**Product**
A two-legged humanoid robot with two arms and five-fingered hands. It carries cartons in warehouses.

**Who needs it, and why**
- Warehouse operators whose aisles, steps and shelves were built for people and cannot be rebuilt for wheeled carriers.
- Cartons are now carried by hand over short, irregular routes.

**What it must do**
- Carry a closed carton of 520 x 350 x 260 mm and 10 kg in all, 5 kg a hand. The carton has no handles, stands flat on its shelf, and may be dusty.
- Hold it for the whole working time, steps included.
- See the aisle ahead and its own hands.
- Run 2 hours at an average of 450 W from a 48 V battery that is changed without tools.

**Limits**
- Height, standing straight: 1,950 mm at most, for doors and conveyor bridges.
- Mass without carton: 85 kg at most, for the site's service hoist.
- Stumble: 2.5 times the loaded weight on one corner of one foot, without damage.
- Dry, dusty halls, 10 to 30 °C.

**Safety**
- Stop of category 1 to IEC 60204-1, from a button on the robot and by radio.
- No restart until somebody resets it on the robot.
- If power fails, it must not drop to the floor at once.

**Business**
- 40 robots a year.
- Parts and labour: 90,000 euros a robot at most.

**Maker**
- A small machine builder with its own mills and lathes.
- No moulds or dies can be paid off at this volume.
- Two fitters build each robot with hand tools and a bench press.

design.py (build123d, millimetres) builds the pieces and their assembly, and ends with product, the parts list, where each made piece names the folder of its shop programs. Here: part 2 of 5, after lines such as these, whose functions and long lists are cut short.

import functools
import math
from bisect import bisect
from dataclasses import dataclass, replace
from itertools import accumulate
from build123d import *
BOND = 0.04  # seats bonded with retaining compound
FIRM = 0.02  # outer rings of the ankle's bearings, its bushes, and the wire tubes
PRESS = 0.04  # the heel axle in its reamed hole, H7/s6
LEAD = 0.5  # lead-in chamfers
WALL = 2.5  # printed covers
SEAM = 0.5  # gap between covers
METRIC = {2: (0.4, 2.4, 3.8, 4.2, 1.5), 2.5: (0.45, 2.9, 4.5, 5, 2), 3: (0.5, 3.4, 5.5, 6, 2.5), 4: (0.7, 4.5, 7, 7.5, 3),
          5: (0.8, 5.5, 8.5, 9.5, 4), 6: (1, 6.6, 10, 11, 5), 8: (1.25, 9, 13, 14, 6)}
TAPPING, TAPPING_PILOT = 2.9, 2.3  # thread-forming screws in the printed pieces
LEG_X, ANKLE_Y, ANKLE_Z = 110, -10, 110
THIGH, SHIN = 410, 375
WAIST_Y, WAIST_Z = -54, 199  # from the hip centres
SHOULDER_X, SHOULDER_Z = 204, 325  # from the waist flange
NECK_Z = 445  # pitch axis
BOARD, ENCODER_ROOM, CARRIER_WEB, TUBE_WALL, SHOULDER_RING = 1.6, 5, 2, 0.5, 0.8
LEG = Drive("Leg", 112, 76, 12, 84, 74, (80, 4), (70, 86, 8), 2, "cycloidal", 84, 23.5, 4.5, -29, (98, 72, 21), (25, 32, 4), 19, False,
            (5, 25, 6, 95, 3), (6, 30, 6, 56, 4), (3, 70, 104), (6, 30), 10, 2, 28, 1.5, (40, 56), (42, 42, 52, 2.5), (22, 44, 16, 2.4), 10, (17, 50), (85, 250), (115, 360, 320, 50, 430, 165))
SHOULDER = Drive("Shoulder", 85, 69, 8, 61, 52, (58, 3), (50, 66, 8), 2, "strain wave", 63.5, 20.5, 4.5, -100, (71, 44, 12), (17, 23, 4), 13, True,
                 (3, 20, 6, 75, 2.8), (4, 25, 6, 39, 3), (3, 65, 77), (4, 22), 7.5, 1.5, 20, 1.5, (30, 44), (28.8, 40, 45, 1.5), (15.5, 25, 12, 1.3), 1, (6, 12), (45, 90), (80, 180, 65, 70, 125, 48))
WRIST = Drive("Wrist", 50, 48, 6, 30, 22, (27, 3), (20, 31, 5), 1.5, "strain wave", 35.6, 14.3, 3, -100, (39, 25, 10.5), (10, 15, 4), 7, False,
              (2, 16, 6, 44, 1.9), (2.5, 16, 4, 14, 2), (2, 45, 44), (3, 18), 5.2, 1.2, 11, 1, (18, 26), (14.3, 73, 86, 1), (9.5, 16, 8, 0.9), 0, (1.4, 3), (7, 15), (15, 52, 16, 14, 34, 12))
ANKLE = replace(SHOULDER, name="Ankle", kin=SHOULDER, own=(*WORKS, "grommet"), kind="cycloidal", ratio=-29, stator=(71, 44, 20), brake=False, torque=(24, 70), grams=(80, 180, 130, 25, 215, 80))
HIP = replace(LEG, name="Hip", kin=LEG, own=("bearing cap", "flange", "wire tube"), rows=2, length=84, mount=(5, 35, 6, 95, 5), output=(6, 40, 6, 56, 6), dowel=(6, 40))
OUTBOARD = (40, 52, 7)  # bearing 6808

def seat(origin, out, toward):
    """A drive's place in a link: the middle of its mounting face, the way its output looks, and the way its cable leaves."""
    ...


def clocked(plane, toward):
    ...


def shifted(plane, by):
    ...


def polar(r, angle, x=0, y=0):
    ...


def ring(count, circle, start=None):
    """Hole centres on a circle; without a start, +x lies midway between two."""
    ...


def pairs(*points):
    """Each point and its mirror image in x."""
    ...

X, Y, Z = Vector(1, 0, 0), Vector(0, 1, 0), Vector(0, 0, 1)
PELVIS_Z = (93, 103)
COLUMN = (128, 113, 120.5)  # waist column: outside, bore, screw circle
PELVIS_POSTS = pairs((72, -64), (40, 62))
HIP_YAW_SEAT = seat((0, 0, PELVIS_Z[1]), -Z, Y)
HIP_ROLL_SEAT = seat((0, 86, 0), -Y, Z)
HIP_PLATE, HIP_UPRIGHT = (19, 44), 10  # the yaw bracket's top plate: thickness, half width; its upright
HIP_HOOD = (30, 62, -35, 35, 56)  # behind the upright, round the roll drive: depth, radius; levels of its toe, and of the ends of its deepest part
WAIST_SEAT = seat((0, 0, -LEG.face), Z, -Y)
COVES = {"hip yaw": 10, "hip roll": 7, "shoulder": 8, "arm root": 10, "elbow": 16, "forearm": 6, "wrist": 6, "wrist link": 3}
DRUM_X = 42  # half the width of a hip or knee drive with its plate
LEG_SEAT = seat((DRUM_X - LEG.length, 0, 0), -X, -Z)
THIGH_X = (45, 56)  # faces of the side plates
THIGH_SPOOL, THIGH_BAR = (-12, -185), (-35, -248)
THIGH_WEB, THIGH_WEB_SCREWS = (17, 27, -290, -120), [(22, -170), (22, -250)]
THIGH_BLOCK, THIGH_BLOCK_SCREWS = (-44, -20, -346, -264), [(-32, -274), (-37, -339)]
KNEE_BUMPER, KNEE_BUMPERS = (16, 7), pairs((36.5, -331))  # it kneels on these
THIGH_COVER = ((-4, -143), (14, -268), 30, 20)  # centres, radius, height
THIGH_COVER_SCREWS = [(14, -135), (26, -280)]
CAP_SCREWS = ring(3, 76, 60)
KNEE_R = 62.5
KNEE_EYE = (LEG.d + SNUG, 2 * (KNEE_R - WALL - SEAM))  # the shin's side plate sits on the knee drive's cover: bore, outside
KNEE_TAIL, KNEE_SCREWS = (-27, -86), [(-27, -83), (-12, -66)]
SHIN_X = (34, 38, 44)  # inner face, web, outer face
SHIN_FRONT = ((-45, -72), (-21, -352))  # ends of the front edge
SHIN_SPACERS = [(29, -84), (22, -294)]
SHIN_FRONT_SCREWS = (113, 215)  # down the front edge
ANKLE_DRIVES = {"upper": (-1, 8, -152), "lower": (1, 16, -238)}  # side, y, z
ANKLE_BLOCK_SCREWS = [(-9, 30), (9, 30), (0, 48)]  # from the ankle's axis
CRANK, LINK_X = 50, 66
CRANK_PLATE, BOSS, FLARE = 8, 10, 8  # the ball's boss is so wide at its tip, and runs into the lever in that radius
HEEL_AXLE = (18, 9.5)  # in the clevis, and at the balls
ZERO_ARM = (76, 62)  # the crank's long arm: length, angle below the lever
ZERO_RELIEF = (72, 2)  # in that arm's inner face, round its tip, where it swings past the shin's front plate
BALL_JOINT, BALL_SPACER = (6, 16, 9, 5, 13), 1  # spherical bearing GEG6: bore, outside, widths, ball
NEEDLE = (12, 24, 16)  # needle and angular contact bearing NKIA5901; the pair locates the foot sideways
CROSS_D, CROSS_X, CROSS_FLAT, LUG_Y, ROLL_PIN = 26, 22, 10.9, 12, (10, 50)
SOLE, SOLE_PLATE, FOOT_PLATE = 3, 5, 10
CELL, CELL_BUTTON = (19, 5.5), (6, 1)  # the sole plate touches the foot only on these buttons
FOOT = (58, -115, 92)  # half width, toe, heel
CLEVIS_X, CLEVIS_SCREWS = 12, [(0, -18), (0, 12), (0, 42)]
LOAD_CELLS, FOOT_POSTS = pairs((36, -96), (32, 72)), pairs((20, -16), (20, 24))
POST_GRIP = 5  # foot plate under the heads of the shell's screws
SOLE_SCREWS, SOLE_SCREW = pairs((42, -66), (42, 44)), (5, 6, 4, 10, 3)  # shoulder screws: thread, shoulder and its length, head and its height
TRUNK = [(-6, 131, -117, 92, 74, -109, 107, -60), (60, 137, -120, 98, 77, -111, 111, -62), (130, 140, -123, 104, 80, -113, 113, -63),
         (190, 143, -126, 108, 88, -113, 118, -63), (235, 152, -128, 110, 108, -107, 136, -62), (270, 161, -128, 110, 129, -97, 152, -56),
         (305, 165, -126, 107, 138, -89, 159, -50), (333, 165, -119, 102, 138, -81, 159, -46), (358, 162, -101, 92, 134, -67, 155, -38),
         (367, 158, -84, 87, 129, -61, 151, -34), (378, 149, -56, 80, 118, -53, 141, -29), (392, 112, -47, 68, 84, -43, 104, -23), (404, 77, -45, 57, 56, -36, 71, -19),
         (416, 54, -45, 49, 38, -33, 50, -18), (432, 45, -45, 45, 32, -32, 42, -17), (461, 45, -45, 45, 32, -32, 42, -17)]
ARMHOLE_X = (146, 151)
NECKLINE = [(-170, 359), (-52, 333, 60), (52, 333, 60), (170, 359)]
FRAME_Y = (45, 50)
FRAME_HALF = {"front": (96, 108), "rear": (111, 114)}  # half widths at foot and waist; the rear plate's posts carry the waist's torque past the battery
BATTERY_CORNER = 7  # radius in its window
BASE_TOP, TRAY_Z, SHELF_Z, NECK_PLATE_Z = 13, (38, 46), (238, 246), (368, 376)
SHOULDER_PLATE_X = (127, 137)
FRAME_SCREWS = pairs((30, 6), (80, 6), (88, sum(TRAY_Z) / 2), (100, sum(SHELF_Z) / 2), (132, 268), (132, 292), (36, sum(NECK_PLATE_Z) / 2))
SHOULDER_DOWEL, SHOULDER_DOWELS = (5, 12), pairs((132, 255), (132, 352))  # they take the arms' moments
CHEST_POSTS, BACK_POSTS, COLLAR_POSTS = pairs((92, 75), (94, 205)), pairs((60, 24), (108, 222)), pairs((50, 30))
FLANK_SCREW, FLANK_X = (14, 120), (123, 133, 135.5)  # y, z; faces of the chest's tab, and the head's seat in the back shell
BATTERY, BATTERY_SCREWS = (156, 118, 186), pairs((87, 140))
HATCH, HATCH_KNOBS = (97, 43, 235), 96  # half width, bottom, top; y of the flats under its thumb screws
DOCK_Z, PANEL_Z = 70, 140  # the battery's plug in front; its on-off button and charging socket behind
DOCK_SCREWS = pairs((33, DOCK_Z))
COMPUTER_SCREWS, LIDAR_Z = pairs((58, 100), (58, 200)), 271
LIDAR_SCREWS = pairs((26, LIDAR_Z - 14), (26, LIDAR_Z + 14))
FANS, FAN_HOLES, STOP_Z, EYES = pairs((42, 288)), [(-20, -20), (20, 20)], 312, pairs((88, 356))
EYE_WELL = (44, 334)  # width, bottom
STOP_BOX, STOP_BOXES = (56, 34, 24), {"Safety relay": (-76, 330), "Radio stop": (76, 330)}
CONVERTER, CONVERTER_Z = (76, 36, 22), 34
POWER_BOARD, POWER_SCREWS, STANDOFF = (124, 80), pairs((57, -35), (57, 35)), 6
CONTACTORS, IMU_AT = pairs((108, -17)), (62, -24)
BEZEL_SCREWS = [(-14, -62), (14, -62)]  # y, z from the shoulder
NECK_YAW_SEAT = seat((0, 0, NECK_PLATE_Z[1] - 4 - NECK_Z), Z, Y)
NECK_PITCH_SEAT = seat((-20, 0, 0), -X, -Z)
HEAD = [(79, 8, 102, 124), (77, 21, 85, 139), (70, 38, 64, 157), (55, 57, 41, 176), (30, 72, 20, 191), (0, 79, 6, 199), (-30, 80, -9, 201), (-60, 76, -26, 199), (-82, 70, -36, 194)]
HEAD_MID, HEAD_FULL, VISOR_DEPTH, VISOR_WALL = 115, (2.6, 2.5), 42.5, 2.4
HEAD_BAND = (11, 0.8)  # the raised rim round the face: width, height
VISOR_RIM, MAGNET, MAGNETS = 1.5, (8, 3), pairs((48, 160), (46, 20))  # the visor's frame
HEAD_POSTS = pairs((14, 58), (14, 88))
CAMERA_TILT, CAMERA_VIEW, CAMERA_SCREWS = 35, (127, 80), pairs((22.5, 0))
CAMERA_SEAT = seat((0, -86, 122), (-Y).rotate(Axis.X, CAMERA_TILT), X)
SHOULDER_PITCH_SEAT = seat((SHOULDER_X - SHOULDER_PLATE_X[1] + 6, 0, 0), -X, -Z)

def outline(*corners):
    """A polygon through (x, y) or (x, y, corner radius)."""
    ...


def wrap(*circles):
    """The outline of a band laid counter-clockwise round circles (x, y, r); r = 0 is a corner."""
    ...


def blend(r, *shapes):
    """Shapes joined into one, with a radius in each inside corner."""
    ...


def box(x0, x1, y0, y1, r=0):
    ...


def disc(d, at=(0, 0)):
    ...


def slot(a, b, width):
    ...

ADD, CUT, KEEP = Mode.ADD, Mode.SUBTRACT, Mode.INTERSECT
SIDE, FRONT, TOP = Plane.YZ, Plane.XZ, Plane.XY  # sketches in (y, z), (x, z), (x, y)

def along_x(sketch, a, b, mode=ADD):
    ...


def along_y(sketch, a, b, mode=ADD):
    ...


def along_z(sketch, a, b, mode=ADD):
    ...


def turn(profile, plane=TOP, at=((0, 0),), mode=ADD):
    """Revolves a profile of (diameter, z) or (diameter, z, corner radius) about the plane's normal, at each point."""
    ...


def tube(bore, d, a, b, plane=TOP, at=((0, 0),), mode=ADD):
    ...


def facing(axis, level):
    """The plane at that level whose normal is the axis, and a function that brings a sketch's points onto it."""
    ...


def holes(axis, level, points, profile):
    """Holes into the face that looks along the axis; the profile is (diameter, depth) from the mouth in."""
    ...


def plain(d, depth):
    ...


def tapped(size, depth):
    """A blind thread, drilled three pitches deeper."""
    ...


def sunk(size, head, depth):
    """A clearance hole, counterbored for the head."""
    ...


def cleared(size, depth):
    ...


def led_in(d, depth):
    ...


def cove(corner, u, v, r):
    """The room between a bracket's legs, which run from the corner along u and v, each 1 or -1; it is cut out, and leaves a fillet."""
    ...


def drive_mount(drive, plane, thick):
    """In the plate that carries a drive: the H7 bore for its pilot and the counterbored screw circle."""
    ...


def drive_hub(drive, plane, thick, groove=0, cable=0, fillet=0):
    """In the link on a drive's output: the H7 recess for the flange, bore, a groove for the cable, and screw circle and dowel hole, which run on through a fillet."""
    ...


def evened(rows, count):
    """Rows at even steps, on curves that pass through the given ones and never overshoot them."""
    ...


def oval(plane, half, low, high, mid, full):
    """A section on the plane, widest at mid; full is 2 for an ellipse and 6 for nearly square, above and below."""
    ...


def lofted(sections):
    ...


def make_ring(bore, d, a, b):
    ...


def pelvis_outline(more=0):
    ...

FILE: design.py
def pelvis_cover(side):
    """One half; it comes off sideways, from under the trunk."""
    low, top = PELVIS_Z[1], PELVIS_Z[1] + LEG.length + 1 + WALL
    with BuildPart() as room:
        along_z(pelvis_outline(0.5), low - 20, top - WALL)
        fillet(room.edges().group_by(Axis.Z)[-1], 6)
    with BuildPart() as cover:
        along_z(pelvis_outline(0.5 + WALL), PELVIS_Z[0], top)
        fillet(cover.edges().group_by(Axis.Z)[-1], 6 + WALL)
        add(room.part, mode=CUT)
        tube(0, 9, low, top - 1, at=PELVIS_POSTS)
        holes(-Z, low, PELVIS_POSTS, plain(TAPPING_PILOT, 12))
        holes(Z, top, [(0, WAIST_Y)], plain(COLUMN[0] - 6, 12))
        along_z(box(side * SEAM / 2, side * 200, -200, 200), 0, 200, KEEP)
    return cover.part


def make_pelvis_cover_right(): return pelvis_cover(-1)
def make_pelvis_cover_left(): return pelvis_cover(1)


def make_hip_yaw_bracket():
    """A hood over the roll drive runs out in a gusset on each side, and takes the leg's moment past the bore and the upper screws."""
    (thick, half), (deep, radius, toe, knee, brow) = HIP_PLATE, HIP_HOOD
    top, back, r = PELVIS_Z[1] - LEG.face + 1, HIP_ROLL_SEAT.origin.Y, COVES["hip yaw"]
    front, rear, under = back - HIP_UPRIGHT, back + deep, top - thick
    with BuildPart() as bracket:
        along_z(wrap((0, 0, 41), (half, front - r, 0), (half, rear, 0), (-half, rear, 0), (-half, front - r, 0)), under, top)
        along_y(wrap((0, radius - HIP.d / 2 - 1, radius), (half, under, 0), (-half, under, 0)), front - r, rear)
        along_x([cove((front, under), -1, -1, r), outline((back, -70), (back, toe, 12), (rear, knee), (rear, brow), (back + 2, top), (rear + 9, top), (rear + 9, -70))], -70, 70, CUT)
        along_y(disc(HIP.d + 1), back, rear, CUT)
        drive_mount(HIP, HIP_ROLL_SEAT, HIP_UPRIGHT)
        drive_hub(LEG, HIP_YAW_SEAT, thick - 1, 45, 7)
        along_z(slot((0, 46), (0, rear), 8), top - 14, top, CUT)
    return bracket.part


def make_hip_roll_bracket():
    back, r = HIP_ROLL_SEAT.origin.Y - LEG.face + 1, COVES["hip roll"]
    with BuildPart() as bracket:
        along_y(outline((-DRUM_X, -42), (DRUM_X, -42, 30), (DRUM_X, 42, 30), (-DRUM_X, 42)), back - 11, back)
        along_x(wrap((0, 0, 57), (back - 11, -42, 0), (back - 11, 42, 0)), -DRUM_X, LEG_SEAT.origin.X + r)
        along_z(cove((LEG_SEAT.origin.X, back - 11), 1, -1, r), -60, 60, CUT)
        drive_mount(LEG, LEG_SEAT, 8)
        drive_hub(HIP, clocked(HIP_ROLL_SEAT, -Z), 10, 48, 7, r)
    return bracket.part


# ---------------------------------------------------------------- thigh

KNEE = (0, -THIGH)
KNEE_HUB = seat(LEG_SEAT.origin + Vector(0, *KNEE), -X, Z)


def cap_screws():
    """Of the hub caps at hip and knee, in (y, z)."""
    return [(v, -u) for u, v in CAP_SCREWS] + [(v, u - THIGH) for u, v in CAP_SCREWS]


def thigh_plate(side):
    inner, outer = (side * x for x in THIGH_X)
    with BuildPart() as plate:
        along_x(blend(6, outline((-46, 0), (-39, -170, 200), (-44, -264, 40), (-44, -THIGH), (30, -THIGH), (33, -330, 120), (48, -270, 60), (37, -143, 200), (37, 0)),
                      disc(94), disc(94, KNEE), disc(27, THIGH_BAR), disc(23, THIGH_BLOCK_SCREWS[1])), inner, outer)
        along_x(box(-39, -29, -226, -104, 4), inner, inner - side * 9)
        along_x([outline((-22, -58, 8), (24, -58, 8), (24, -122, 8), (-22, -122, 8)), outline((-12, -296, 8), (26, -296, 8), (20, -352, 8), (-18, -352, 8))], inner, inner + side * 3, CUT)
        holes(X * side, outer, [THIGH_SPOOL, THIGH_BAR], sunk(6, 6.2, 11))
        holes(X * side, outer, THIGH_BLOCK_SCREWS + THIGH_WEB_SCREWS, sunk(5, 5.2, 11))
        holes(X * side, outer, cap_screws() + THIGH_COVER_SCREWS, plain(3, 11))
    return plate.part


def make_thigh_drive_plate():
    """Sits on the outputs of hip and knee; the leg's cable lies in its groove."""
    with BuildPart() as plate:
        add(thigh_plate(-1))
        drive_hub(LEG, LEG_SEAT, 10, THIGH, 6)
        drive_hub(LEG, KNEE_HUB, 10, 20, 6)
    return plate.part


def make_thigh_bearing_plate():
    """The seats are deeper than the bearings, which find their place along the axis; retaining compound then keeps their outer rings from creeping."""
    _, d, width = OUTBOARD
    width += 0.5
    with BuildPart() as plate:
        add(thigh_plate(1))
        holes(-X, THIGH_X[0], [(0, 0), KNEE], [*led_in(d + BOND, width), (d - 4, width), (d - 4, 11)])
    return plate.part


def spacer(profile, size):
    """Turned from one end to the middle and on to the other, tapped at both."""
    half = profile[0][1]
    with BuildPart() as part:
        turn([(0, half), *profile, *[(d, -z) for d, z in reversed(profile)], (0, -half)])
        for way in (Z, -Z):
            holes(way, half * way.Z, [(0, 0)], tapped(size, 2.5 * size))
    return part.part


def make_thigh_spool():
    half = THIGH_X[0]
    return spacer([(23, half), (24, half - LEAD), (24, 33), (42, 33), (48, 30), (48, 15), (45, 13), (30, 13), (30, 6), (44, 6), (46, 5)], 6)


def make_thigh_bar():
    half = THIGH_X[0]
    return spacer([(21, half), (22, half - LEAD), (22, 30), (18, 30)], 6)


def make_thigh_block():
    half = THIGH_X[0]
    with BuildPart() as block:
        along_x(box(*THIGH_BLOCK), -half, half)
        along_y(box(-28, 28, -360, -290, 5), -44, -30, CUT)
        along_y(box(-28, 28, -340, -270, 7), -26, -20, CUT)
        along_y(box(-28, 28, -286, -270, 7), -39, -26, CUT)
        for side in (-1, 1):
            holes(X * side, side * half, THIGH_BLOCK_SCREWS, tapped(5, 12))
        holes(-Y, THIGH_BLOCK[0], KNEE_BUMPERS, tapped(4, 11))
    return block.part


def make_knee_bumper():
    d, high = KNEE_BUMPER
    with BuildPart() as bumper:
        turn([(0, 0), (d, 0), (d - 1, high, 2.5), (0, high)])
        holes(Z, high, [(0, 0)], [(8.5, 0), (8.5, high - 3), (METRIC[4][1], high - 3), (METRIC[4][1], high)])
    return bumper.part


def make_thigh_web():
    """Closes the back of the thigh and stiffens it against twist."""
    (front, back, low, high), half = THIGH_WEB, THIGH_X[0]
    with BuildPart() as web:
        along_x(box(*THIGH_WEB), -half, half)
        along_y(box(-28, 28, low + 6, high - 6, 8), front, back - 2, CUT)
        for side in (-1, 1):
            holes(X * side, side * half, THIGH_WEB_SCREWS, tapped(5, 12))
    return web.part


def thigh_cover(side):
    top, bottom, r, high = THIGH_COVER
    x = side * THIGH_X[1]
    with BuildPart() as cover:
        along_x(slot(top, bottom, 2 * r), x, x + side * high)
        fillet(cover.faces().sort_by(Axis.X)[-(side > 0)].edges(), 7)
        along_x(slot(top, bottom, 2 * r - 2 * WALL), x, x + side * (high - 5), CUT)
        along_x(slot(top, bottom, r), x + side * (high - 2), x + side * high, CUT)
        along_x(disc(20, bottom) - disc(10, bottom), x + side * (high - 2), x + side * high)
        along_x([disc(11, p) for p in THIGH_COVER_SCREWS], x, x + side * (high - 4))
        holes(X * side, x + side * high, THIGH_COVER_SCREWS, sunk(3, high - 4, high))
    return cover.part


def make_thigh_cover_right(): return thigh_cover(-1)
def make_thigh_cover_left(): return thigh_cover(1)


def make_hub_cap():
    with BuildPart() as cap:
        turn([(0, 7), (24, 7, 2), (30, 4), (66, 3), (70, 4.5), (84, 4.5, 2), (86, 0), (66, 0), (64, 1), (26, 1.5), (20, 4.5), (0, 4.5)])
        for angle in range(0, 360, 60):
            along_z(slot(polar(14, angle), polar(34, angle), 5), 2, 5)
        holes(Z, 5, CAP_SCREWS, sunk(3, 2.5, 5))
    return cap.part


# ---------------------------------------------------------------- shin

def ankle_seat(which):
    side, y, z = ANKLE_DRIVES[which]
    return seat((side * SHIN_X[1], y, z), X * side, Z if side < 0 else (0, *polar(1, 60)))


def shin_front():
    """The plane of the plates' front edges: x across, y up the shin, z forward."""
    (y0, z0), (y1, z1) = SHIN_FRONT
    return seat((0, y0, z0), (0, z1 - z0, y0 - y1), X)


def knee_side(more=0):
    """Outline of the knee cover from the side: the drum and its tail."""
    return wrap((0, 0, KNEE_R + more), (*KNEE_TAIL, 8 + more))


def shin_plate(which):
    side, y, z = ANKLE_DRIVES[which]
    inner, web, outer = (side * x for x in SHIN_X)
    (y0, z0), (y1, z1) = SHIN_FRONT
    (_, yu, zu), (_, yl, zl) = ANKLE_DRIVES.values()
    rear = [(y0, z0, 10), (y1, z1), (20, z1, 4), (yl + 50, zl - 12, 50), (yu + 46, zu, 100), (42, -66, 10)]
    with BuildPart() as plate:
        along_x(blend(10, outline(*rear, (40, 0), (-42, 0)), disc(114 if side < 0 else KNEE_EYE[1])), inner, outer)
        along_x(knee_side(SEAM), side * DRUM_X, outer, CUT)
        along_x(disc(ANKLE.d + 2, (y, z)), inner, web, CUT)
        other = (yl, zl) if side < 0 else (yu, zu)
        along_x(disc(ANKLE.d - 7, other), inner, web + side * 2, CUT)
        if side > 0:
            along_x(disc(KNEE_EYE[0]), inner, outer, CUT)
            along_x(slot((0, -50), (6, -120), 16), inner, web + 0.5, CUT)
        along_x(slot(other, (2, -305) if side < 0 else (45, -188), 10), inner, web + side * 2, CUT)  # for the cable that passes behind the other drive
        drive_mount(ANKLE, ankle_seat(which), SHIN_X[2] - SHIN_X[1])
        holes(X * side, outer, SHIN_SPACERS + [(v, w - SHIN) for v, w in ANKLE_BLOCK_SCREWS], sunk(5, 5.2, 10))
        holes(X * side, side * DRUM_X, KNEE_SCREWS, plain(3, 8))
        holes(X * side, outer, [(y, z - ZERO_ARM[0])], plain(4, 10))  # for the zeroing pin
        turn([(0, 0), *[(d, -depth) for d, depth in tapped(4, 10)], (0, -12.1)], shin_front(), [(side * 39, -v) for v in SHIN_FRONT_SCREWS], CUT)
        if side < 0:
            drive_mount(LEG, LEG_SEAT, 8)
    return plate.part


def make_shin_knee_plate(): return shin_plate("upper")
def make_shin_side_plate(): return shin_plate("lower")


def make_shin_spacer():
    return spacer([(13, SHIN_X[0]), (14, SHIN_X[0] - LEAD)], 5)


def make_shin_front_plate():
    length = math.dist(*SHIN_FRONT)
    with BuildPart() as plate:
        along_z(outline((-50, -8, 6), (-50, -80, 10), (-46, -100, 10), (-46, -length, 5), (-23, -length, 3), (-23, 24 - length, 6), (23, 24 - length, 6), (23, -length, 3),
                        (46, -length, 5), (46, -134, 7), (54, -128, 4), (54, -96, 4), (44, -86, 7), (50, -76, 10),
                        (50, -8, 6), (38, -8, 4), (33, 8, 6), (-33, 8, 6), (-38, -8, 4)), 0, 12)
        along_z(outline((-60, -74), (-32, -74, 5), (-32, -6, 6), (32, -6, 6), (32, -74, 5), (60, -74), (60, -length - 9), (-60, -length - 9)), 5, 12, CUT)
        along_z([box(-28, 28, low, low + 112, 8) for low in (-124, -244)], 0, 2.5, CUT)
        holes(Z, 5, pairs(*[(39, -v) for v in SHIN_FRONT_SCREWS]), cleared(4, 5))
    return plate.part


def make_knee_cover():
    inner, outer = DRUM_X, DRUM_X + 2
    with BuildPart() as cover:
        turn([(LEG.flange + 4, outer), (2 * KNEE_R, outer, 2), (2 * KNEE_R, -inner + 0.2), (2 * KNEE_R - 2 * WALL, -inner + 0.2), (2 * KNEE_R - 2 * WALL, inner), (LEG.flange + 4, inner)],
             seat((0, 0, 0), -X, Y))
        along_x(box(-45.5, 44, -80, -30), -inner, inner, CUT)
        along_x(box(-45.5 - WALL, -45.5, -62, -39), -inner, inner - 0.2)
        along_x(knee_side(-2) - disc(LEG.flange + 10), -inner, -outer)
        holes(-X, -outer, KNEE_SCREWS, cleared(3, 2))
    return cover.part


def make_knee_ring():
    with BuildPart() as cover:
        along_x(knee_side(), DRUM_X, DRUM_X + 2)
        holes(X, DRUM_X + 2, [(0, 0)], plain(OUTBOARD[1] + 4, 2))
        holes(X, DRUM_X + 2, KNEE_SCREWS, cleared(3, 2))
    return cover.part


# ---------------------------------------------------------------- ankle and foot

def make_ankle_block():
    """About the ankle's axis, on the left; its tongue lies inside the shin plate."""
    _, d, width = NEEDLE
    with BuildPart() as block:
        along_x(wrap((0, 0, 18), (10, 30, 7), (0, 48, 9), (-10, 30, 7)), CROSS_X, SHIN_X[0])
        along_x(disc(36), SHIN_X[0], 48)
        holes(-X, CROSS_X, [(0, 0)], [*led_in(d - FIRM, width), (d - 5, width), (d - 5, width + 2)])
        holes(X, SHIN_X[0], ANKLE_BLOCK_SCREWS, plain(5, SHIN_X[0] - CROSS_X))
    return block.part


def make_ankle_cross():
    """Its journals slide into the bearings' inner rings as the shin is closed, up to the shoulders, and are bonded with retaining compound."""
    d, tip = NEEDLE[0] - BOND, CROSS_X + NEEDLE[2]
    half = [(d - 1, tip), (d, tip - LEAD), (d, CROSS_X), (16, CROSS_X), (16, CROSS_X - 2), (CROSS_D - 2, CROSS_X - 2), (CROSS_D, CROSS_X - 3)]
    with BuildPart() as cross:
        turn([(0, tip), *half, *[(a, -b) for a, b in reversed(half)], (0, -tip)], SIDE)
        along_x([box(s * CROSS_FLAT, s * 20, -20, 20) for s in (-1, 1)], -tip, tip, CUT)
        holes(Y, CROSS_FLAT, [(0, 0)], plain(ROLL_PIN[0], 2 * CROSS_FLAT))
        holes(Z, CROSS_D / 2, [(0, 0)], plain(4, CROSS_D / 2))
    return cross.part


def make_roll_bush():
    with BuildPart() as bush:
        turn([(ROLL_PIN[0] + 0.04, 0), (18, 0), (18, 1), (12 + FIRM, 1), (12 + FIRM, 12), (ROLL_PIN[0] + 0.04, 12)])
    return bush.part


def ankle_crank(side):
    """In the drive's frame, the lever along +x. To zero the ankle, the long arm is turned straight down and pinned to the shin."""
    z, eye = ANKLE.face - 1, LINK_X - SHIN_X[1] - BALL_JOINT[2] / 2
    tip, top, root = polar(ZERO_ARM[0], side * ZERO_ARM[1]), z + CRANK_PLATE, BOSS + 2 * FLARE
    with BuildPart() as crank:
        along_z(blend(8, wrap((0, 0, 29), (CRANK, 0, root / 2 + 1)), wrap((*polar(8, side * ZERO_ARM[1]), 16), (*tip, 10))), z, top)
        turn([(0, z), (root, z), (root, top), (BOSS, top, FLARE), (BOSS, eye), (0, eye)], at=[(CRANK, 0)])
        along_z(disc(ZERO_RELIEF[0], tip), z, z + ZERO_RELIEF[1], CUT)
        drive_hub(ANKLE, TOP, CRANK_PLATE - 1)
        holes(Z, eye, [(CRANK, 0)], plain(6, eye - z))
        holes(Z, top, [tip], plain(4, CRANK_PLATE))
    return crank.part


def make_upper_crank(): return ankle_crank(1)
def make_lower_crank(): return ankle_crank(-1)


def link_span(which):
    """From the crank's ball to the heel's, with the foot square to the shin."""
    _, y, z = ANKLE_DRIVES[which]
    return -y, -SHIN - z


def ankle_link(which):
    side, end = ANKLE_DRIVES[which][0], link_span(which)
    _, d, _, width, _ = BALL_JOINT
    top = (end[0] + 18, end[1] + 76)
    with BuildPart() as link:
        along_x(blend(8, disc(38), slot((0, 0), end, 16), slot(top, end, 50)), -5 * side, 9 * side)
        along_x(slot((top[0] - 1, top[1] - 6), (end[0] + 6, end[1] + 36), 22), 4 * side, 9 * side, CUT)
        mouth, floor = 9 - width / 2, 9 + width / 2
        holes(X * side, 9 * side, [(0, 0), end], [(26, 0), (26, mouth), (d + BOND, mouth), (d + BOND, floor), (d - 2, floor), (d - 2, floor + 1), (26, floor + 1), (26, 14)])
    return link.part


def make_upper_link(): return ankle_link("upper")
def make_lower_link(): return ankle_link("lower")


def make_joint_ball():
    bore, _, width, _, ball = BALL_JOINT
    with BuildPart() as part:
        Sphere(ball / 2)
        tube(bore, ball + 2, -width / 2, width / 2, mode=KEEP)
    return part.part


def make_joint_race():
    _, d, _, width, ball = BALL_JOINT
    with BuildPart() as part:
        Cylinder(d / 2, width)
        Sphere(ball / 2 + 0.03, mode=CUT)
    return part.part


def make_heel_axle():
    """Tapered for an even stress: 80 MPa in a step, 160 at the drives' peak."""
    half, (d, tip), collar = LINK_X - BALL_JOINT[2] / 2, HEEL_AXLE, -CLEVIS_X - 3
    arm = [(0, half), (tip, half), (tip, half - 2), (d - 1, CLEVIS_X + 12)]
    with BuildPart() as axle:
        turn([*arm, (d - 1, CLEVIS_X + 2), (d + PRESS, CLEVIS_X), (d + PRESS, -CLEVIS_X), (d + 4, -CLEVIS_X), (d + 4, collar), (d - 1, collar, 2), *[(a, -z) for a, z in reversed(arm)]])
        for way in (Z, -Z):
            holes(way, half * way.Z, [(0, 0)], tapped(6, 14))
    return axle.part


SOLE_Z = (SOLE - ANKLE_Z, SOLE + SOLE_PLATE - ANKLE_Z)
FOOT_Z = (SOLE_Z[1] + CELL_BUTTON[1], SOLE_Z[1] + CELL_BUTTON[1] + FOOT_PLATE)


def make_foot_clevis():
    base, lug = FOOT_Z[1], LUG_Y
    with BuildPart() as clevis:
        along_x(outline((-28, base), (52, base), (52, -36, 20), (CRANK + 14, -10, 10), (CRANK + 14, 14, 13), (lug + 24, 14, 12), (lug + 24, -8, 5), (lug + 13, -8, 5),
                        (lug + 13, 12, 2), (lug, 12), (lug, -24, 6), (-lug, -24, 6), (-lug, 12), (-lug - 13, 12, 2), (-28, -40, 20)), -CLEVIS_X, CLEVIS_X)
        along_x(box(-14, 38, -70, -40, 8), -CLEVIS_X, CLEVIS_X, CUT)
        holes(X, CLEVIS_X, [(CRANK, 0)], plain(HEEL_AXLE[0], 2 * CLEVIS_X))
        holes(-Y, -lug - 14, [(0, 0)], plain(12, 2 * lug + 28))
        holes(-Z, base, CLEVIS_SCREWS, tapped(6, 16))
    return clevis.part


def foot_outline(less=0):
    half, toe, heel = FOOT
    return outline((less - half, toe + less, 34 - less), (half - less, toe + less, 34 - less), (half - 4 - less, heel - less, 28 - less), (less + 4 - half, heel - less, 28 - less))


def make_foot_plate():
    low, high = FOOT_Z
    with BuildPart() as plate:
        along_z(foot_outline(WALL + 0.3), low, high)
        along_z([box(-18, 18, 58, 82, 7), *[box(s * 28, s * 48, -6, 30, 7) for s in (-1, 1)]], low, high - 3, CUT)
        holes(-Z, low, CLEVIS_SCREWS, sunk(6, 4, FOOT_PLATE))
        holes(-Z, low, FOOT_POSTS, sunk(3, FOOT_PLATE - POST_GRIP, FOOT_PLATE))
        holes(-Z, low, LOAD_CELLS, [(CELL[0], 0), CELL, (4.5, CELL[1]), (4.5, FOOT_PLATE)])
        holes(-Z, low, SOLE_SCREWS, plain(SOLE_SCREW[0], FOOT_PLATE))
    return plate.part


def sole_screw_seat():
    """Level of the sole plate's counterbores; the heads leave the plate a little lift."""
    return FOOT_Z[0] - SOLE_SCREW[2] + 0.05


def make_sole_plate():
    """Floats under the load cells."""
    (low, high), (_, d, _, head, _) = SOLE_Z, SOLE_SCREW
    with BuildPart() as plate:
        along_z(foot_outline(1), low, high)
        holes(-Z, low, CLEVIS_SCREWS, plain(12, SOLE_PLATE))
        holes(-Z, low, SOLE_SCREWS, [(head + 1, 0), (head + 1, sole_screw_seat() - low), (d + 0.1, sole_screw_seat() - low), (d + 0.1, SOLE_PLATE)])
    return plate.part


def make_sole():
    with BuildPart() as sole:
        along_z(foot_outline(1), 0, SOLE)
        holes(Z, SOLE, SOLE_SCREWS, plain(SOLE_SCREW[3] + 1, SOLE))
    return sole.part


# The instep: z, half width, front, back
INSTEP = [(-87, 48, -90, 78), (-82, 44, -72, 73), (-74, 41, -58, 68), (-64, 38, -48, 64), (-52, 36, -41, 62), (-44, 34, -37, 61), (-40, 29, -33, 58)]
INSTEP_RIB = (28, [(-106, -85), (-56, -77, 45), (-36, -41, 3), (-30, -41), (-30, -85)])  # it sweeps from the ankle into the toe: half width, side view


def instep(less):
    rows = [(z - less * (k > 0) - 2 * less * (k == 0), half - less, front + less, back - less) for k, (z, half, front, back) in enumerate(INSTEP)]
    return lofted([oval(TOP.offset(z), half, front, back, 0, (5, 5)) for z, half, front, back in evened(rows, 12)])


def make_foot_shell():
    low, top = FOOT_Z[0] + 0.3, -84
    with BuildPart() as shell:
        along_z(foot_outline(), low, top)
        fillet(shell.edges().group_by(Axis.Z)[-1], 6)
        add(instep(0))
        along_x(outline(*INSTEP_RIB[1]), -INSTEP_RIB[0], INSTEP_RIB[0])
        along_z(foot_outline(WALL), low, top - 3.5, CUT)
        add(instep(WALL), mode=CUT)
        tube(0, 8, FOOT_Z[1], -41.2, at=FOOT_POSTS)
        holes(-Z, FOOT_Z[1], FOOT_POSTS, plain(TAPPING_PILOT, 12))
        along_z([box(-CLEVIS_X - SEAM, CLEVIS_X + SEAM, -29, 57, 1), disc(9, (-CLEVIS_X - 5, 40))], -60, -30, CUT)
    return shell.part


def make_load_cell():
    with BuildPart() as cell:
        tube(0, CELL[0] - BOND, 0, CELL[1])
        tube(0, CELL_BUTTON[0], CELL[1], CELL[1] + CELL_BUTTON[1])
    return cell.part


def make_block(length, width, height):
    with BuildPart() as part:
        along_z(box(-length / 2, length / 2, -width / 2, width / 2, 1), 0, height)
    return part.part


# ---------------------------------------------------------------- trunk

def edge_screws(part_z, across=None):
    """Those of the frame's screws that go into the piece between these levels."""
    return [(x, z) for x, z in FRAME_SCREWS if part_z[0] < z < part_z[1] and (across is None or across[0] < x < across[1])]


def tap_edges(points):
    for way in (Y, -Y):
        holes(way, FRAME_Y[0] * way.Y, points, tapped(4, 10))


def make_trunk_base():
    y = FRAME_Y[0]
    with BuildPart() as base:
        along_z(box(-92, 92, -y, y), -1, BASE_TOP)
        drive_hub(LEG, clocked(WAIST_SEAT, X), BASE_TOP)
        along_z([box(s * 46, s * 84, -2, 28, 6) for s in (-1, 1)], -1, BASE_TOP, CUT)
        holes(Z, BASE_TOP, imu_screws(), tapped(3, 8))
        tap_edges(edge_screws((0, BASE_TOP)))
    return base.part


def imu_screws():
    return [(IMU_AT[0] + s * 14, IMU_AT[1]) for s in (-1, 1)]


def make_battery_tray():
    y = FRAME_Y[0]
    with BuildPart() as tray:
        along_z(box(-94, 94, -y, y), *TRAY_Z)
        along_z([box(a, a + 38, -28, 28, 8) for a in (-65, -19, 27)] + [box(s * 76, s * 110, -32, 32, 4) for s in (-1, 1)], *TRAY_Z, CUT)
        tap_edges(edge_screws(TRAY_Z))
    return tray.part


def contactor_screws():
    return [(x, y + s * 22) for x, y in CONTACTORS for s in (-1, 1)]

def make_board_shelf():
    y = FRAME_Y[0]
    with BuildPart() as shelf:
        along_z(box(-122, 122, -y, y), *SHELF_Z)
        along_z([box(-46, 46, -32, 32, 8), *[box(s * 66, s * 92, -34, 36, 6) for s in (-1, 1)]], *SHELF_Z, CUT)
        holes(Z, SHELF_Z[1], POWER_SCREWS + contactor_screws(), plain(3, 8))
        tap_edges(edge_screws(SHELF_Z))
    return shelf.part


def make_shoulder_plate():
    """On the right, about the shoulder's centre."""
    (inner, outer), y = (SHOULDER_X - x for x in SHOULDER_PLATE_X), FRAME_Y[0]
    with BuildPart() as plate:
        along_x(outline((-y, -77), (y, -77), (y, 34, 2), (22, y, 20), (-22, y, 20), (-y, 34, 2)), inner, outer)
        along_x(disc(SHOULDER.d + 1), inner, SHOULDER_PITCH_SEAT.origin.X, CUT)
        drive_mount(SHOULDER, SHOULDER_PITCH_SEAT, 6)
        holes(-X, outer, BEZEL_SCREWS, plain(3, inner - outer))
        tap_edges([(SHOULDER_X + x, z - SHOULDER_Z) for x, z in edge_screws((SHELF_Z[1], SHOULDER_Z), (-SHOULDER_X, 0))])
        for way in (Y, -Y):
            holes(way, y * way.Y, [(SHOULDER_X + x, z - SHOULDER_Z) for x, z in SHOULDER_DOWELS if x < 0], plain(SHOULDER_DOWEL[0], 8))
    return plate.part


def make_neck_plate():
    (low, high), y = NECK_PLATE_Z, FRAME_Y[0]
    with BuildPart() as plate:
        along_z(outline((-44, -y), (44, -y), (58, -20, 8), (58, 38, 4), (44, y), (-44, y), (-58, 38, 4), (-58, -20, 8)), low, high)
        along_z(disc(WRIST.d + 1), low, high - 4, CUT)
        drive_mount(WRIST, shifted(NECK_YAW_SEAT, (0, 0, NECK_Z)), 4)
        holes(Z, high, COLLAR_POSTS, plain(3, high - low))
        tap_edges(edge_screws(NECK_PLATE_Z))
    return plate.part


def frame_outline(which):
    foot, waist = FRAME_HALF[which]
    half = [(foot, -1, 6), (waist, 180, 60), (SHOULDER_PLATE_X[1] + 3, 246, 10), (SHOULDER_PLATE_X[1] + 3, 359, 6), (46, NECK_PLATE_Z[1] + 2, 8)]
    return outline(*half, *[(-x, z, r) for x, z, r in reversed(half)])


def case_screws(size, centres):
    return [(x + s * (size[0] / 2 + 4), z) for x, z in centres for s in (-1, 1)]


def front_case_screws():
    return case_screws(STOP_BOX, STOP_BOXES.values()) + case_screws(CONVERTER, [(0, CONVERTER_Z)])


def make_frame_front():
    inner, outer = (-y for y in FRAME_Y)
    with BuildPart() as plate:
        along_y(frame_outline("front"), inner, outer)
        along_y([box(-26, 26, DOCK_Z - 14, DOCK_Z + 14, 3), box(-46, 46, 104, 228, 8), box(-28, 28, 304, 352, 8)], inner, outer, CUT)
        along_y([window for s in (-1, 1) for window in (box(s * 42, s * 74, 52, 88, 4), box(s * 44, s * 100, 256, 304, 8))], inner, outer, CUT)
        holes(-Y, outer, FRAME_SCREWS, cleared(4, 5))
        holes(-Y, outer, COMPUTER_SCREWS + DOCK_SCREWS, plain(4, 5))
        holes(-Y, outer, CHEST_POSTS + LIDAR_SCREWS, cleared(3, 5))
        holes(-Y, outer, SHOULDER_DOWELS, plain(SHOULDER_DOWEL[0], 5))
        holes(-Y, outer, front_case_screws(), plain(3, 5))
    return plate.part


def fan_screws():
    return [(x + u, z + v) for x, z in FANS for u, v in FAN_HOLES]


def make_frame_rear():
    (inner, outer), half = FRAME_Y, BATTERY[0] / 2 + 2
    with BuildPart() as plate:
        along_y(frame_outline("rear"), inner, outer)
        along_y([box(-half, half, TRAY_Z[1], TRAY_Z[1] + BATTERY[2] + 2, BATTERY_CORNER), box(-14, 14, 300, 356, 8), *[disc(46, p) for p in FANS]], inner, outer, CUT)
        holes(Y, outer, FRAME_SCREWS, cleared(4, 5))
        holes(Y, outer, fan_screws() + BACK_POSTS, plain(4, 5))
        holes(Y, outer, SHOULDER_DOWELS, plain(SHOULDER_DOWEL[0], 5))
        holes(Y, outer, BATTERY_SCREWS, plain(6.4, 5))  # for the clinch nuts
        holes(Y, outer, CHEST_POSTS + EYES, plain(9, 5))
    return plate.part


def make_battery():
    width, depth, height = BATTERY
    low, y = TRAY_Z[1], FRAME_Y[1]
    with BuildPart() as pack:
        along_y(box(-width / 2, width / 2, low, low + height, 6), -40, depth - 40)
        along_y(box(-94, 94, 100, 180, 5), y, y + 4)
        along_y(box(-50, 50, 190, 202, 3), depth - 40, depth - 22)
        along_y([disc(16, (-15, PANEL_Z)), box(3, 25, PANEL_Z - 7, PANEL_Z + 7, 3)], depth - 40, depth - 37)
        along_y(box(-21, 21, DOCK_Z - 9, DOCK_Z + 9, 3), -40, -29, CUT)
        holes(Y, y + 4, BATTERY_SCREWS, cleared(5, 4))
    return pack.part


def make_battery_dock():
    """The pack mates with it as it slides home."""
    y = -FRAME_Y[1]
    with BuildPart() as dock:
        along_y(box(-25, 25, DOCK_Z - 13, DOCK_Z + 13, 3), -41, y - 20)
        along_y(box(-39, 39, DOCK_Z - 7, DOCK_Z + 7, 3), y, y - 3)
        along_y(box(-20, 20, DOCK_Z - 8, DOCK_Z + 8, 3), -41, -29)
        holes(-Y, y - 3, DOCK_SCREWS, cleared(4, 3))
    return dock.part


def make_computer():
    y = -FRAME_Y[1]
    with BuildPart() as computer:
        along_y(box(-64, 64, 94, 206, 4), y, y - 4)
        along_y(box(-52, 52, 94, 206, 4), y, y - 26)
        along_y([box(x - 1, x + 1, 98, 202) for x in range(-48, 49, 8)], y - 26, y - 44)
        holes(-Y, y - 4, COMPUTER_SCREWS, cleared(4, 4))
    return computer.part


def make_lidar():
    y = -FRAME_Y[1]
    with BuildPart() as lidar:
        along_y(box(-33, 33, LIDAR_Z - 22, LIDAR_Z + 22, 6), y, -112)
        turn([(0, 112), (36, 112), (36, 154, 6), (0, 158)], FRONT, [(0, LIDAR_Z)])
        holes(Y, y, LIDAR_SCREWS, plain(3, 8))
    return lidar.part


def make_lidar_bezel():
    with BuildPart() as bezel:
        turn([(37, 122), (44 - 0.2, 122), (44 - 0.2, 128.5), (54, 128.5), (48, 136, 8), (47, 151, 2), (37, 151)], FRONT, [(0, LIDAR_Z)])
    return bezel.part


def make_fan():
    with BuildPart() as fan:
        along_z(box(-25, 25, -25, 25, 4), 0, 15)
        tube(22, 46, 0, 15, mode=CUT)
        along_z([slot(polar(9, a), polar(23, a + 25), 2) for a in range(0, 360, 72)], 3, 12)
        holes(Z, 15, [(u, -v) for u, v in FAN_HOLES], cleared(4, 15))
    return fan.part


def make_contactor():
    with BuildPart() as contactor:
        along_z(box(-7, 7, -26, 26, 3), 0, 3)
        along_z(box(-14, 14, -18, 18, 4), 0, 28)
        holes(Z, 3, [(0, -22), (0, 22)], cleared(3, 3))
    return contactor.part


def make_case(size):
    """The flanged case of the safety relay, the radio stop's receiver or the computer's converter."""
    (width, height, depth), y = size, -FRAME_Y[1]
    with BuildPart() as case:
        along_y(box(-width / 2, width / 2, -height / 2, height / 2, 3), y, y - depth)
        along_y(box(-width / 2 - 8, width / 2 + 8, -6, 6, 3), y, y - 3)
        holes(-Y, y - 3, case_screws(size, [(0, 0)]), cleared(3, 3))
    return case.part


def make_imu():
    with BuildPart() as imu:
        along_z(box(-18, 18, -6, 6, 3), 0, 3)
        along_z(box(-10, 10, -12, 12, 2), 0, 10)
        holes(Z, 3, [(-14, 0), (14, 0)], cleared(3, 3))
    return imu.part


def make_power_board():
    with BuildPart() as board:
        along_z(box(-POWER_BOARD[0] / 2, POWER_BOARD[0] / 2, -POWER_BOARD[1] / 2, POWER_BOARD[1] / 2), 0, BOARD)
        holes(Z, BOARD, POWER_SCREWS, plain(3.2, BOARD))
    return board.part


def make_lifting_eye():
    """DIN 580 M8."""
    with BuildPart() as eye:
        turn([(0, -13), (8, -13), (8, 0), (20, 0), (20, 4), (12, 8), (0, 8)])
        turn([(20, -4, 3.9), (36, -4, 3.9), (36, 4, 3.9), (20, 4, 3.9)], SIDE, [(0, 18)])
    return eye.part


STOP_PANEL = 108  # y of the flat that takes the 22 mm button (IEC 60947-5-1)
RESET, RESET_PANEL, RESET_Z = (16, 24), 111, 258  # the reset button's thread and length, and its flat


def make_stop_button():
    with BuildPart() as button:
        turn([(0, -32), (22, -32), (22, 0), (29, 0), (29, 6), (18, 6), (18, 12), (36, 12), (36, 21, 5), (0, 23)])
    return button.part


def make_stop_nut():
    return make_ring(22, 29, -8, -3)


def make_reset_button():
    """Its cap lies sunk in the bezel, where nothing presses it by chance."""
    d, length = RESET
    with BuildPart() as button:
        turn([(0, -length), (d, -length), (d, 0), (d + 5, 0), (d + 4, 3), (d - 1, 3), (d - 2, 1.5), (0, 1.5)])
    return button.part


def trunk_section(z, half, front, back, crease_x, crease_y, flank_x, flank_y):
    side = [(crease_x, crease_y), (flank_x, flank_y), (half, 0), (0.95 * half, 0.42 * back), (0.76 * half, 0.76 * back), (0.41 * half, 0.95 * back)]
    breast = [(-crease_x, crease_y), (-0.55 * crease_x, front + 0.24 * (crease_y - front)), (0, front)]
    curves = [*side, (0, back), *[(-x, y) for x, y in reversed(side)]], [*breast, *[(-x, y) for x, y in reversed(breast[:2])]]
    return Wire([Edge.make_spline([Vector(x, y, z) for x, y in curve], parameters=list(range(len(curve)))) for curve in curves])


@functools.cache
def trunk_body(less=0):
    """The trunk from the waist to the top of the neck; with less, the room inside."""
    rows = [(z - less * (z > 340 or z < 0) + 2 * less * (z > 460), half - less, front + less, back - less, cx - 0.6 * less, cy + less, fx - less, fy + 0.4 * less)
            for z, half, front, back, cx, cy, fx, fy in TRUNK]
    return lofted([trunk_section(*row) for row in evened(rows, 34)])


@functools.cache
def trunk_skin():
    # Each lifting eye stands in a well that is open to the back and the top
    wells = lambda more: [box(x - EYE_WELL[0] / 2 - more, x + EYE_WELL[0] / 2 + more, EYE_WELL[1] - more, 440, 8 + more) for x, _ in EYES]
    y = FRAME_Y[1] + SEAM
    with BuildPart() as liners:
        along_y(wells(WALL), y, 130)
        add(trunk_body(WALL / 2), mode=KEEP)
    with BuildPart() as skin:
        add(trunk_body())
        add(trunk_body(WALL), mode=CUT)
        add(liners.part)
        along_y(wells(0), y + 2, 130, CUT)
        along_y([well & box(-200, 200, 0, EYES[0][1] + 11) for well in wells(0)], y, 130, CUT)
        along_z(box(-ARMHOLE_X[0], ARMHOLE_X[0], -200, 200), -20, 500, KEEP)
        # The armholes' rims end half a wall thick
        for side in (-1, 1):
            opening = section(trunk_body(WALL / 2), SIDE.offset(side * ARMHOLE_X[0]), mode=Mode.PRIVATE).face()
            extrude(opening.moved(Pos(side, 0, 0)), WALL + 1, dir=X * -side, mode=CUT)
    return skin.part


def below_neckline(less):
    return outline(*[(p[0], p[1] - less, *p[2:]) for p in NECKLINE], (170, -20), (-170, -20))


def posts(axis, level, points, d):
    """Posts that stand on the frame and run into the shell's wall."""
    plane, onto = facing(axis, level)
    with BuildPart() as part:
        tube(0, d, 0, 90, plane, onto(points))
        add(trunk_body(WALL / 2), mode=KEEP)
    return part.part


def flank_bosses(y, start):
    """Level with the flank screws, from that x out into the shell's wall."""
    with BuildPart() as part:
        for side in (-1, 1):
            along_x(disc(12, (y, FLANK_SCREW[1])), side * start, side * 150)
        add(trunk_body(WALL / 2), mode=KEEP)
    return part.part


def make_chest_shell():
    (y, z), (inner, outer, _) = FLANK_SCREW, FLANK_X
    with BuildPart() as shell:
        add(trunk_skin())
        along_y(below_neckline(SEAM), -200, -SEAM / 2, KEEP)
        add(flank_bosses(4 - y, outer - 1))
        for side in (-1, 1):
            along_x(slot((4 - y, z), (y, z), 14) - disc(TAPPING_PILOT, FLANK_SCREW), side * inner, side * outer)
        along_y(outline((-82, -10), (-58, 13, 20), (58, 13, 20), (82, -10)), -200, -60, CUT)
        add(posts(-Y, -FRAME_Y[1], CHEST_POSTS, 10))
        holes(Y, -FRAME_Y[1], CHEST_POSTS, plain(TAPPING_PILOT, 12))
        turn([(0, 121), (68, 121), (68, 125), (56, 128.5), (0, 128.5)], FRONT, [(0, LIDAR_Z)])
        holes(-Y, -135, [(0, LIDAR_Z)], plain(44, 20))
    return shell.part


def hatch_outline(less=0):
    half, low, high = HATCH
    return box(less - half, half - less, low + less, high - less, 10 - less)


def make_back_shell():
    # The back, with its stop and reset buttons, the fans' ducts and the battery's hatch
    with BuildPart() as ducts:
        along_y([disc(49, p) - disc(45, p) for p in FANS], FRAME_Y[1] + 15 + SEAM, 130)
        add(trunk_body(WALL / 2), mode=KEEP)
    with BuildPart() as shell:
        add(trunk_skin())
        along_y(below_neckline(SEAM), SEAM / 2, 200, KEEP)
        add(posts(Y, FRAME_Y[1], BACK_POSTS, 13))
        holes(-Y, FRAME_Y[1], BACK_POSTS, [(4.5, 0), (4.5, 3), (8.5, 3), (8.5, 80)])
        add([ducts.part, flank_bosses(FLANK_SCREW[0], FLANK_X[1])])
        for side in (-1, 1):
            holes(X * side, side * (FLANK_X[2] + 6), [FLANK_SCREW], sunk(3, 6, 10))
        along_y([hatch_outline(), *[slot((x - half, z + up), (x + half, z + up), 4) for x, z in FANS for up, half in ((-16, 10), (-8, 17), (0, 19), (8, 17), (16, 10))]], 50, 130, CUT)
        along_y(disc(40, (0, STOP_Z)), STOP_PANEL - 9, STOP_PANEL)
        holes(Y, STOP_PANEL, [(0, STOP_Z)], [(22.4, 0), (22.4, 3), (31, 3), (31, 12)])
        along_y(disc(RESET[0] + 14, (0, RESET_Z)), RESET_PANEL - 6, RESET_PANEL)
        holes(Y, RESET_PANEL, [(0, RESET_Z)], [(RESET[0] + 0.4, 0), (RESET[0] + 0.4, 3), (RESET[0] + 8, 3), (RESET[0] + 8, 9)])
    return shell.part


def make_battery_hatch():
    """Two thumb screws hold it and, through its posts, the pack."""
    well = lambda more: box(-34 - more, 34 + more, PANEL_Z - 22 - more, PANEL_Z + 22 + more, 8 + more)
    y = FRAME_Y[1] + 4
    with BuildPart() as inside:
        along_y(well(WALL), BATTERY[1] - 40 + SEAM, 130)
        along_y([box(x - 7, x + 7, z - 34, z + 34, 3) - box(x - 4.5, x + 4.5, z + 7, z + 31.5, 1) - box(x - 4.5, x + 4.5, z - 31.5, z - 7, 1) for x, z in BATTERY_SCREWS], y, 130)
        add(trunk_body(WALL / 2), mode=KEEP)
    with BuildPart() as hatch:
        add(trunk_skin())
        along_y(hatch_outline(SEAM), 50, 130, KEEP)
        add(inside.part)
        along_y([disc(14, p) for p in BATTERY_SCREWS], y, HATCH_KNOBS)
        along_y(well(0), 60, 130, CUT)
        holes(Y, HATCH_KNOBS, BATTERY_SCREWS, cleared(5, HATCH_KNOBS - y))
    return hatch.part


def make_collar():
    with BuildPart() as collar:
        add(trunk_skin())
        along_y(below_neckline(0), -200, 200, CUT)
        add(posts(Z, NECK_PLATE_Z[1], COLLAR_POSTS, 10))
        holes(-Z, NECK_PLATE_Z[1], COLLAR_POSTS, [(3.4, 0), (3.4, 3), (6.4, 3), (6.4, 50)])
    return collar.part


def armhole_rim(x, level):
    """The trunk's outline at x, drawn at that level."""
    wire = section(trunk_body(), SIDE.offset(x), mode=Mode.PRIVATE).face().outer_wire()
    spokes = [wire @ (k / 1000) - Vector(x, 0, SHOULDER_Z) for k in range(1000)]
    picked = [min(spokes, key=Vector(0, *way).get_angle) for way in ring(48, 2)]
    return Wire([Edge.make_spline([p + Vector(level, 0, SHOULDER_Z) for p in picked], periodic=True)])


def armhole_bezel(side):
    inner, outer = ARMHOLE_X[0] + 0.2, ARMHOLE_X[1]
    points = [(y, z + SHOULDER_Z) for y, z in BEZEL_SCREWS]
    with BuildPart() as bezel:
        add(lofted([armhole_rim(inner + 0.8, side * inner), armhole_rim(outer, side * outer)]))
        along_x([disc(10, p) for p in points], side * SHOULDER_PLATE_X[1], side * (inner + 1))
        holes(X * side, side * outer, [(0, SHOULDER_Z)], plain(90, 6))
        holes(X * side, side * outer, points, sunk(3, 9, outer - SHOULDER_PLATE_X[1]))
    return bezel.part


def make_armhole_bezel_right(): return armhole_bezel(-1)
def make_armhole_bezel_left(): return armhole_bezel(1)


# ---------------------------------------------------------------- neck and head

def make_neck_yoke():
    foot, x = NECK_YAW_SEAT.origin.Z + WRIST.face - 1, NECK_PITCH_SEAT.origin.X
    with BuildPart() as yoke:
        along_z(wrap((0, 0, 15), (x - 4, 15, 0), (x - 4, -15, 0)), foot, foot + 6)
        along_x(wrap((0, 0, WRIST.d / 2), (-15, foot + 6, 0), (15, foot + 6, 0)), x - 4, x)
        drive_hub(WRIST, NECK_YAW_SEAT, 5)
        drive_mount(WRIST, NECK_PITCH_SEAT, 4)
    return yoke.part


HEAD_FACE = (-9, -4)  # y of the carrier's face plate


def make_head_carrier():
    x = NECK_PITCH_SEAT.origin.X - WRIST.face + 1
    with BuildPart() as carrier:
        along_x(wrap((0, 0, 14), (9, 36, 0), (9, 96, 0), (-9, 96, 0), (-9, 36, 0)), x - 6, x)
        along_y(outline((x, 50), (22, 50, 6), (22, 96, 6), (x, 96)), *HEAD_FACE)
        drive_hub(WRIST, clocked(NECK_PITCH_SEAT, Z), 5, 100, 3)
        holes(-Y, HEAD_FACE[0], HEAD_POSTS, cleared(3, 5))
    return carrier.part


def make_camera_bracket():
    y, shelf = HEAD_FACE[0], 100
    foot = (shelf - CAMERA_SEAT.origin.Z) / CAMERA_SEAT.y_dir.Z
    toe, tip, back, heel = (tuple(CAMERA_SEAT.from_local_coords((0, up, out)))[1:] for up, out in ((foot, 0), (12, 0), (12, -3), (foot + 3, -3)))
    with BuildPart() as bracket:
        along_x(outline((y, 52), (y, heel[1], 3), (*heel, 3), back, tip, (*toe, 3), (y - 3, shelf, 3), (y - 3, 52)), -30, 30)
        along_x(outline((y - 1, 56), (y - 1, shelf + 1), (toe[0] + 4, shelf + 1)), -1.5, 1.5)
        along_x(outline((y - 1, shelf + 1), back, (toe[0] + 1, shelf + 1)), -1.5, 1.5)
        holes(-Y, y - 3, HEAD_POSTS, cleared(3, 3))
        tube(0, METRIC[3][1], -3, 0, CAMERA_SEAT, CAMERA_SCREWS, CUT)
    return bracket.part


def make_camera():
    """It looks along +z."""
    with BuildPart() as camera:
        along_z(slot((-32, 0), (32, 0), 25), 0, 23)
        along_z([disc(12, p) for p in pairs((25, 0))], 23, 25)
        holes(-Z, 0, CAMERA_SCREWS, plain(3, 7))
    return camera.part


def head_section(y, half, low, high):
    return oval(FRONT.offset(-y), half, low, high, HEAD_MID, HEAD_FULL)


@functools.cache
def head_body(less=0):
    rows = [(y - less * (1 if y > 50 else 0.5 if y > 0 else y < -80), max(half - less * (y < 75), 6), low + less * (y < 75), high - less * (y < 75)) for y, half, low, high in HEAD]
    return lofted([head_section(*row) for row in evened(rows, 20)])


def visor_body(less=0, past=0):
    """The visor's dome; with less, its inside."""
    y, half, low, high = HEAD[-1]
    rows = []
    for t in (0, 0.2, 0.4, 0.55, 0.7, 0.8, 0.88, 0.94, 0.98, 0.997):
        f = (1 - t ** 2.4) ** (1 / 2.4) * (1 - 0.06 * t)
        rows.append((y - t * (VISOR_DEPTH - less) + past * (t == 0), (half - 2 - less) * f, HEAD_MID + (low + 2 + less - HEAD_MID) * f, HEAD_MID + (high - 2 - less - HEAD_MID) * f))
    return lofted([head_section(*row) for row in evened(rows, 18)])


def make_head_shell():
    y, half, low, high = HEAD[-1]
    with BuildPart() as bosses:
        along_y([disc(9, p) for p in HEAD_POSTS], HEAD_FACE[1], 90)
        add(head_body(WALL / 2), mode=KEEP)
    with BuildPart() as flange:
        add(head_body(WALL / 2))
        along_y(box(-90, 90, -50, 210), y, y + 3, KEEP)
        extrude(Face(head_section(y - 1, half - 9, low + 9, high - 9)), 6, dir=Y, mode=CUT)
    with BuildPart() as band:
        add(head_body(-HEAD_BAND[1]))
        along_y(box(-90, 90, -50, 210), y + 1.5, y + HEAD_BAND[0], KEEP)
    with BuildPart() as shell:
        add([head_body(), band.part])
        add(head_body(WALL), mode=CUT)
        add([bosses.part, flange.part])
        along_y([disc(13, p) for p in MAGNETS], y, y + 4)
        holes(-Y, y, MAGNETS, plain(MAGNET[0] + 0.2, MAGNET[1] - 1))
        along_z(slot((0, -24), (0, 6), 99), -50, 46, CUT)
        holes(-Y, HEAD_FACE[1], HEAD_POSTS, plain(TAPPING_PILOT, 14))
    return shell.part


def make_visor_frame():
    """The visor is bonded over its lip. It hangs on four pairs of magnets; those of the shell stand 1 proud and locate it."""
    y, half, low, high = HEAD[-1]
    with BuildPart() as frame:
        extrude(Face(head_section(y, half - 2, low + 2, high - 2)), VISOR_RIM, dir=-Y)
        extrude(Face(head_section(y, half - 5.6, low + 6.6, high - 5.6)), VISOR_RIM + 4, dir=-Y)
        extrude(Face(head_section(y + 1, half - 8, low + 9, high - 8)), 10, dir=-Y, mode=CUT)
        along_y([disc(14, p) for p in MAGNETS], y, y - VISOR_RIM - 4)
        holes(Y, y, MAGNETS, plain(MAGNET[0] + 0.2, MAGNET[1] + 1))
    return frame.part


def make_visor():
    with BuildPart() as visor:
        add(visor_body())
        add(visor_body(VISOR_WALL, 0.5), mode=CUT)
    return visor.part
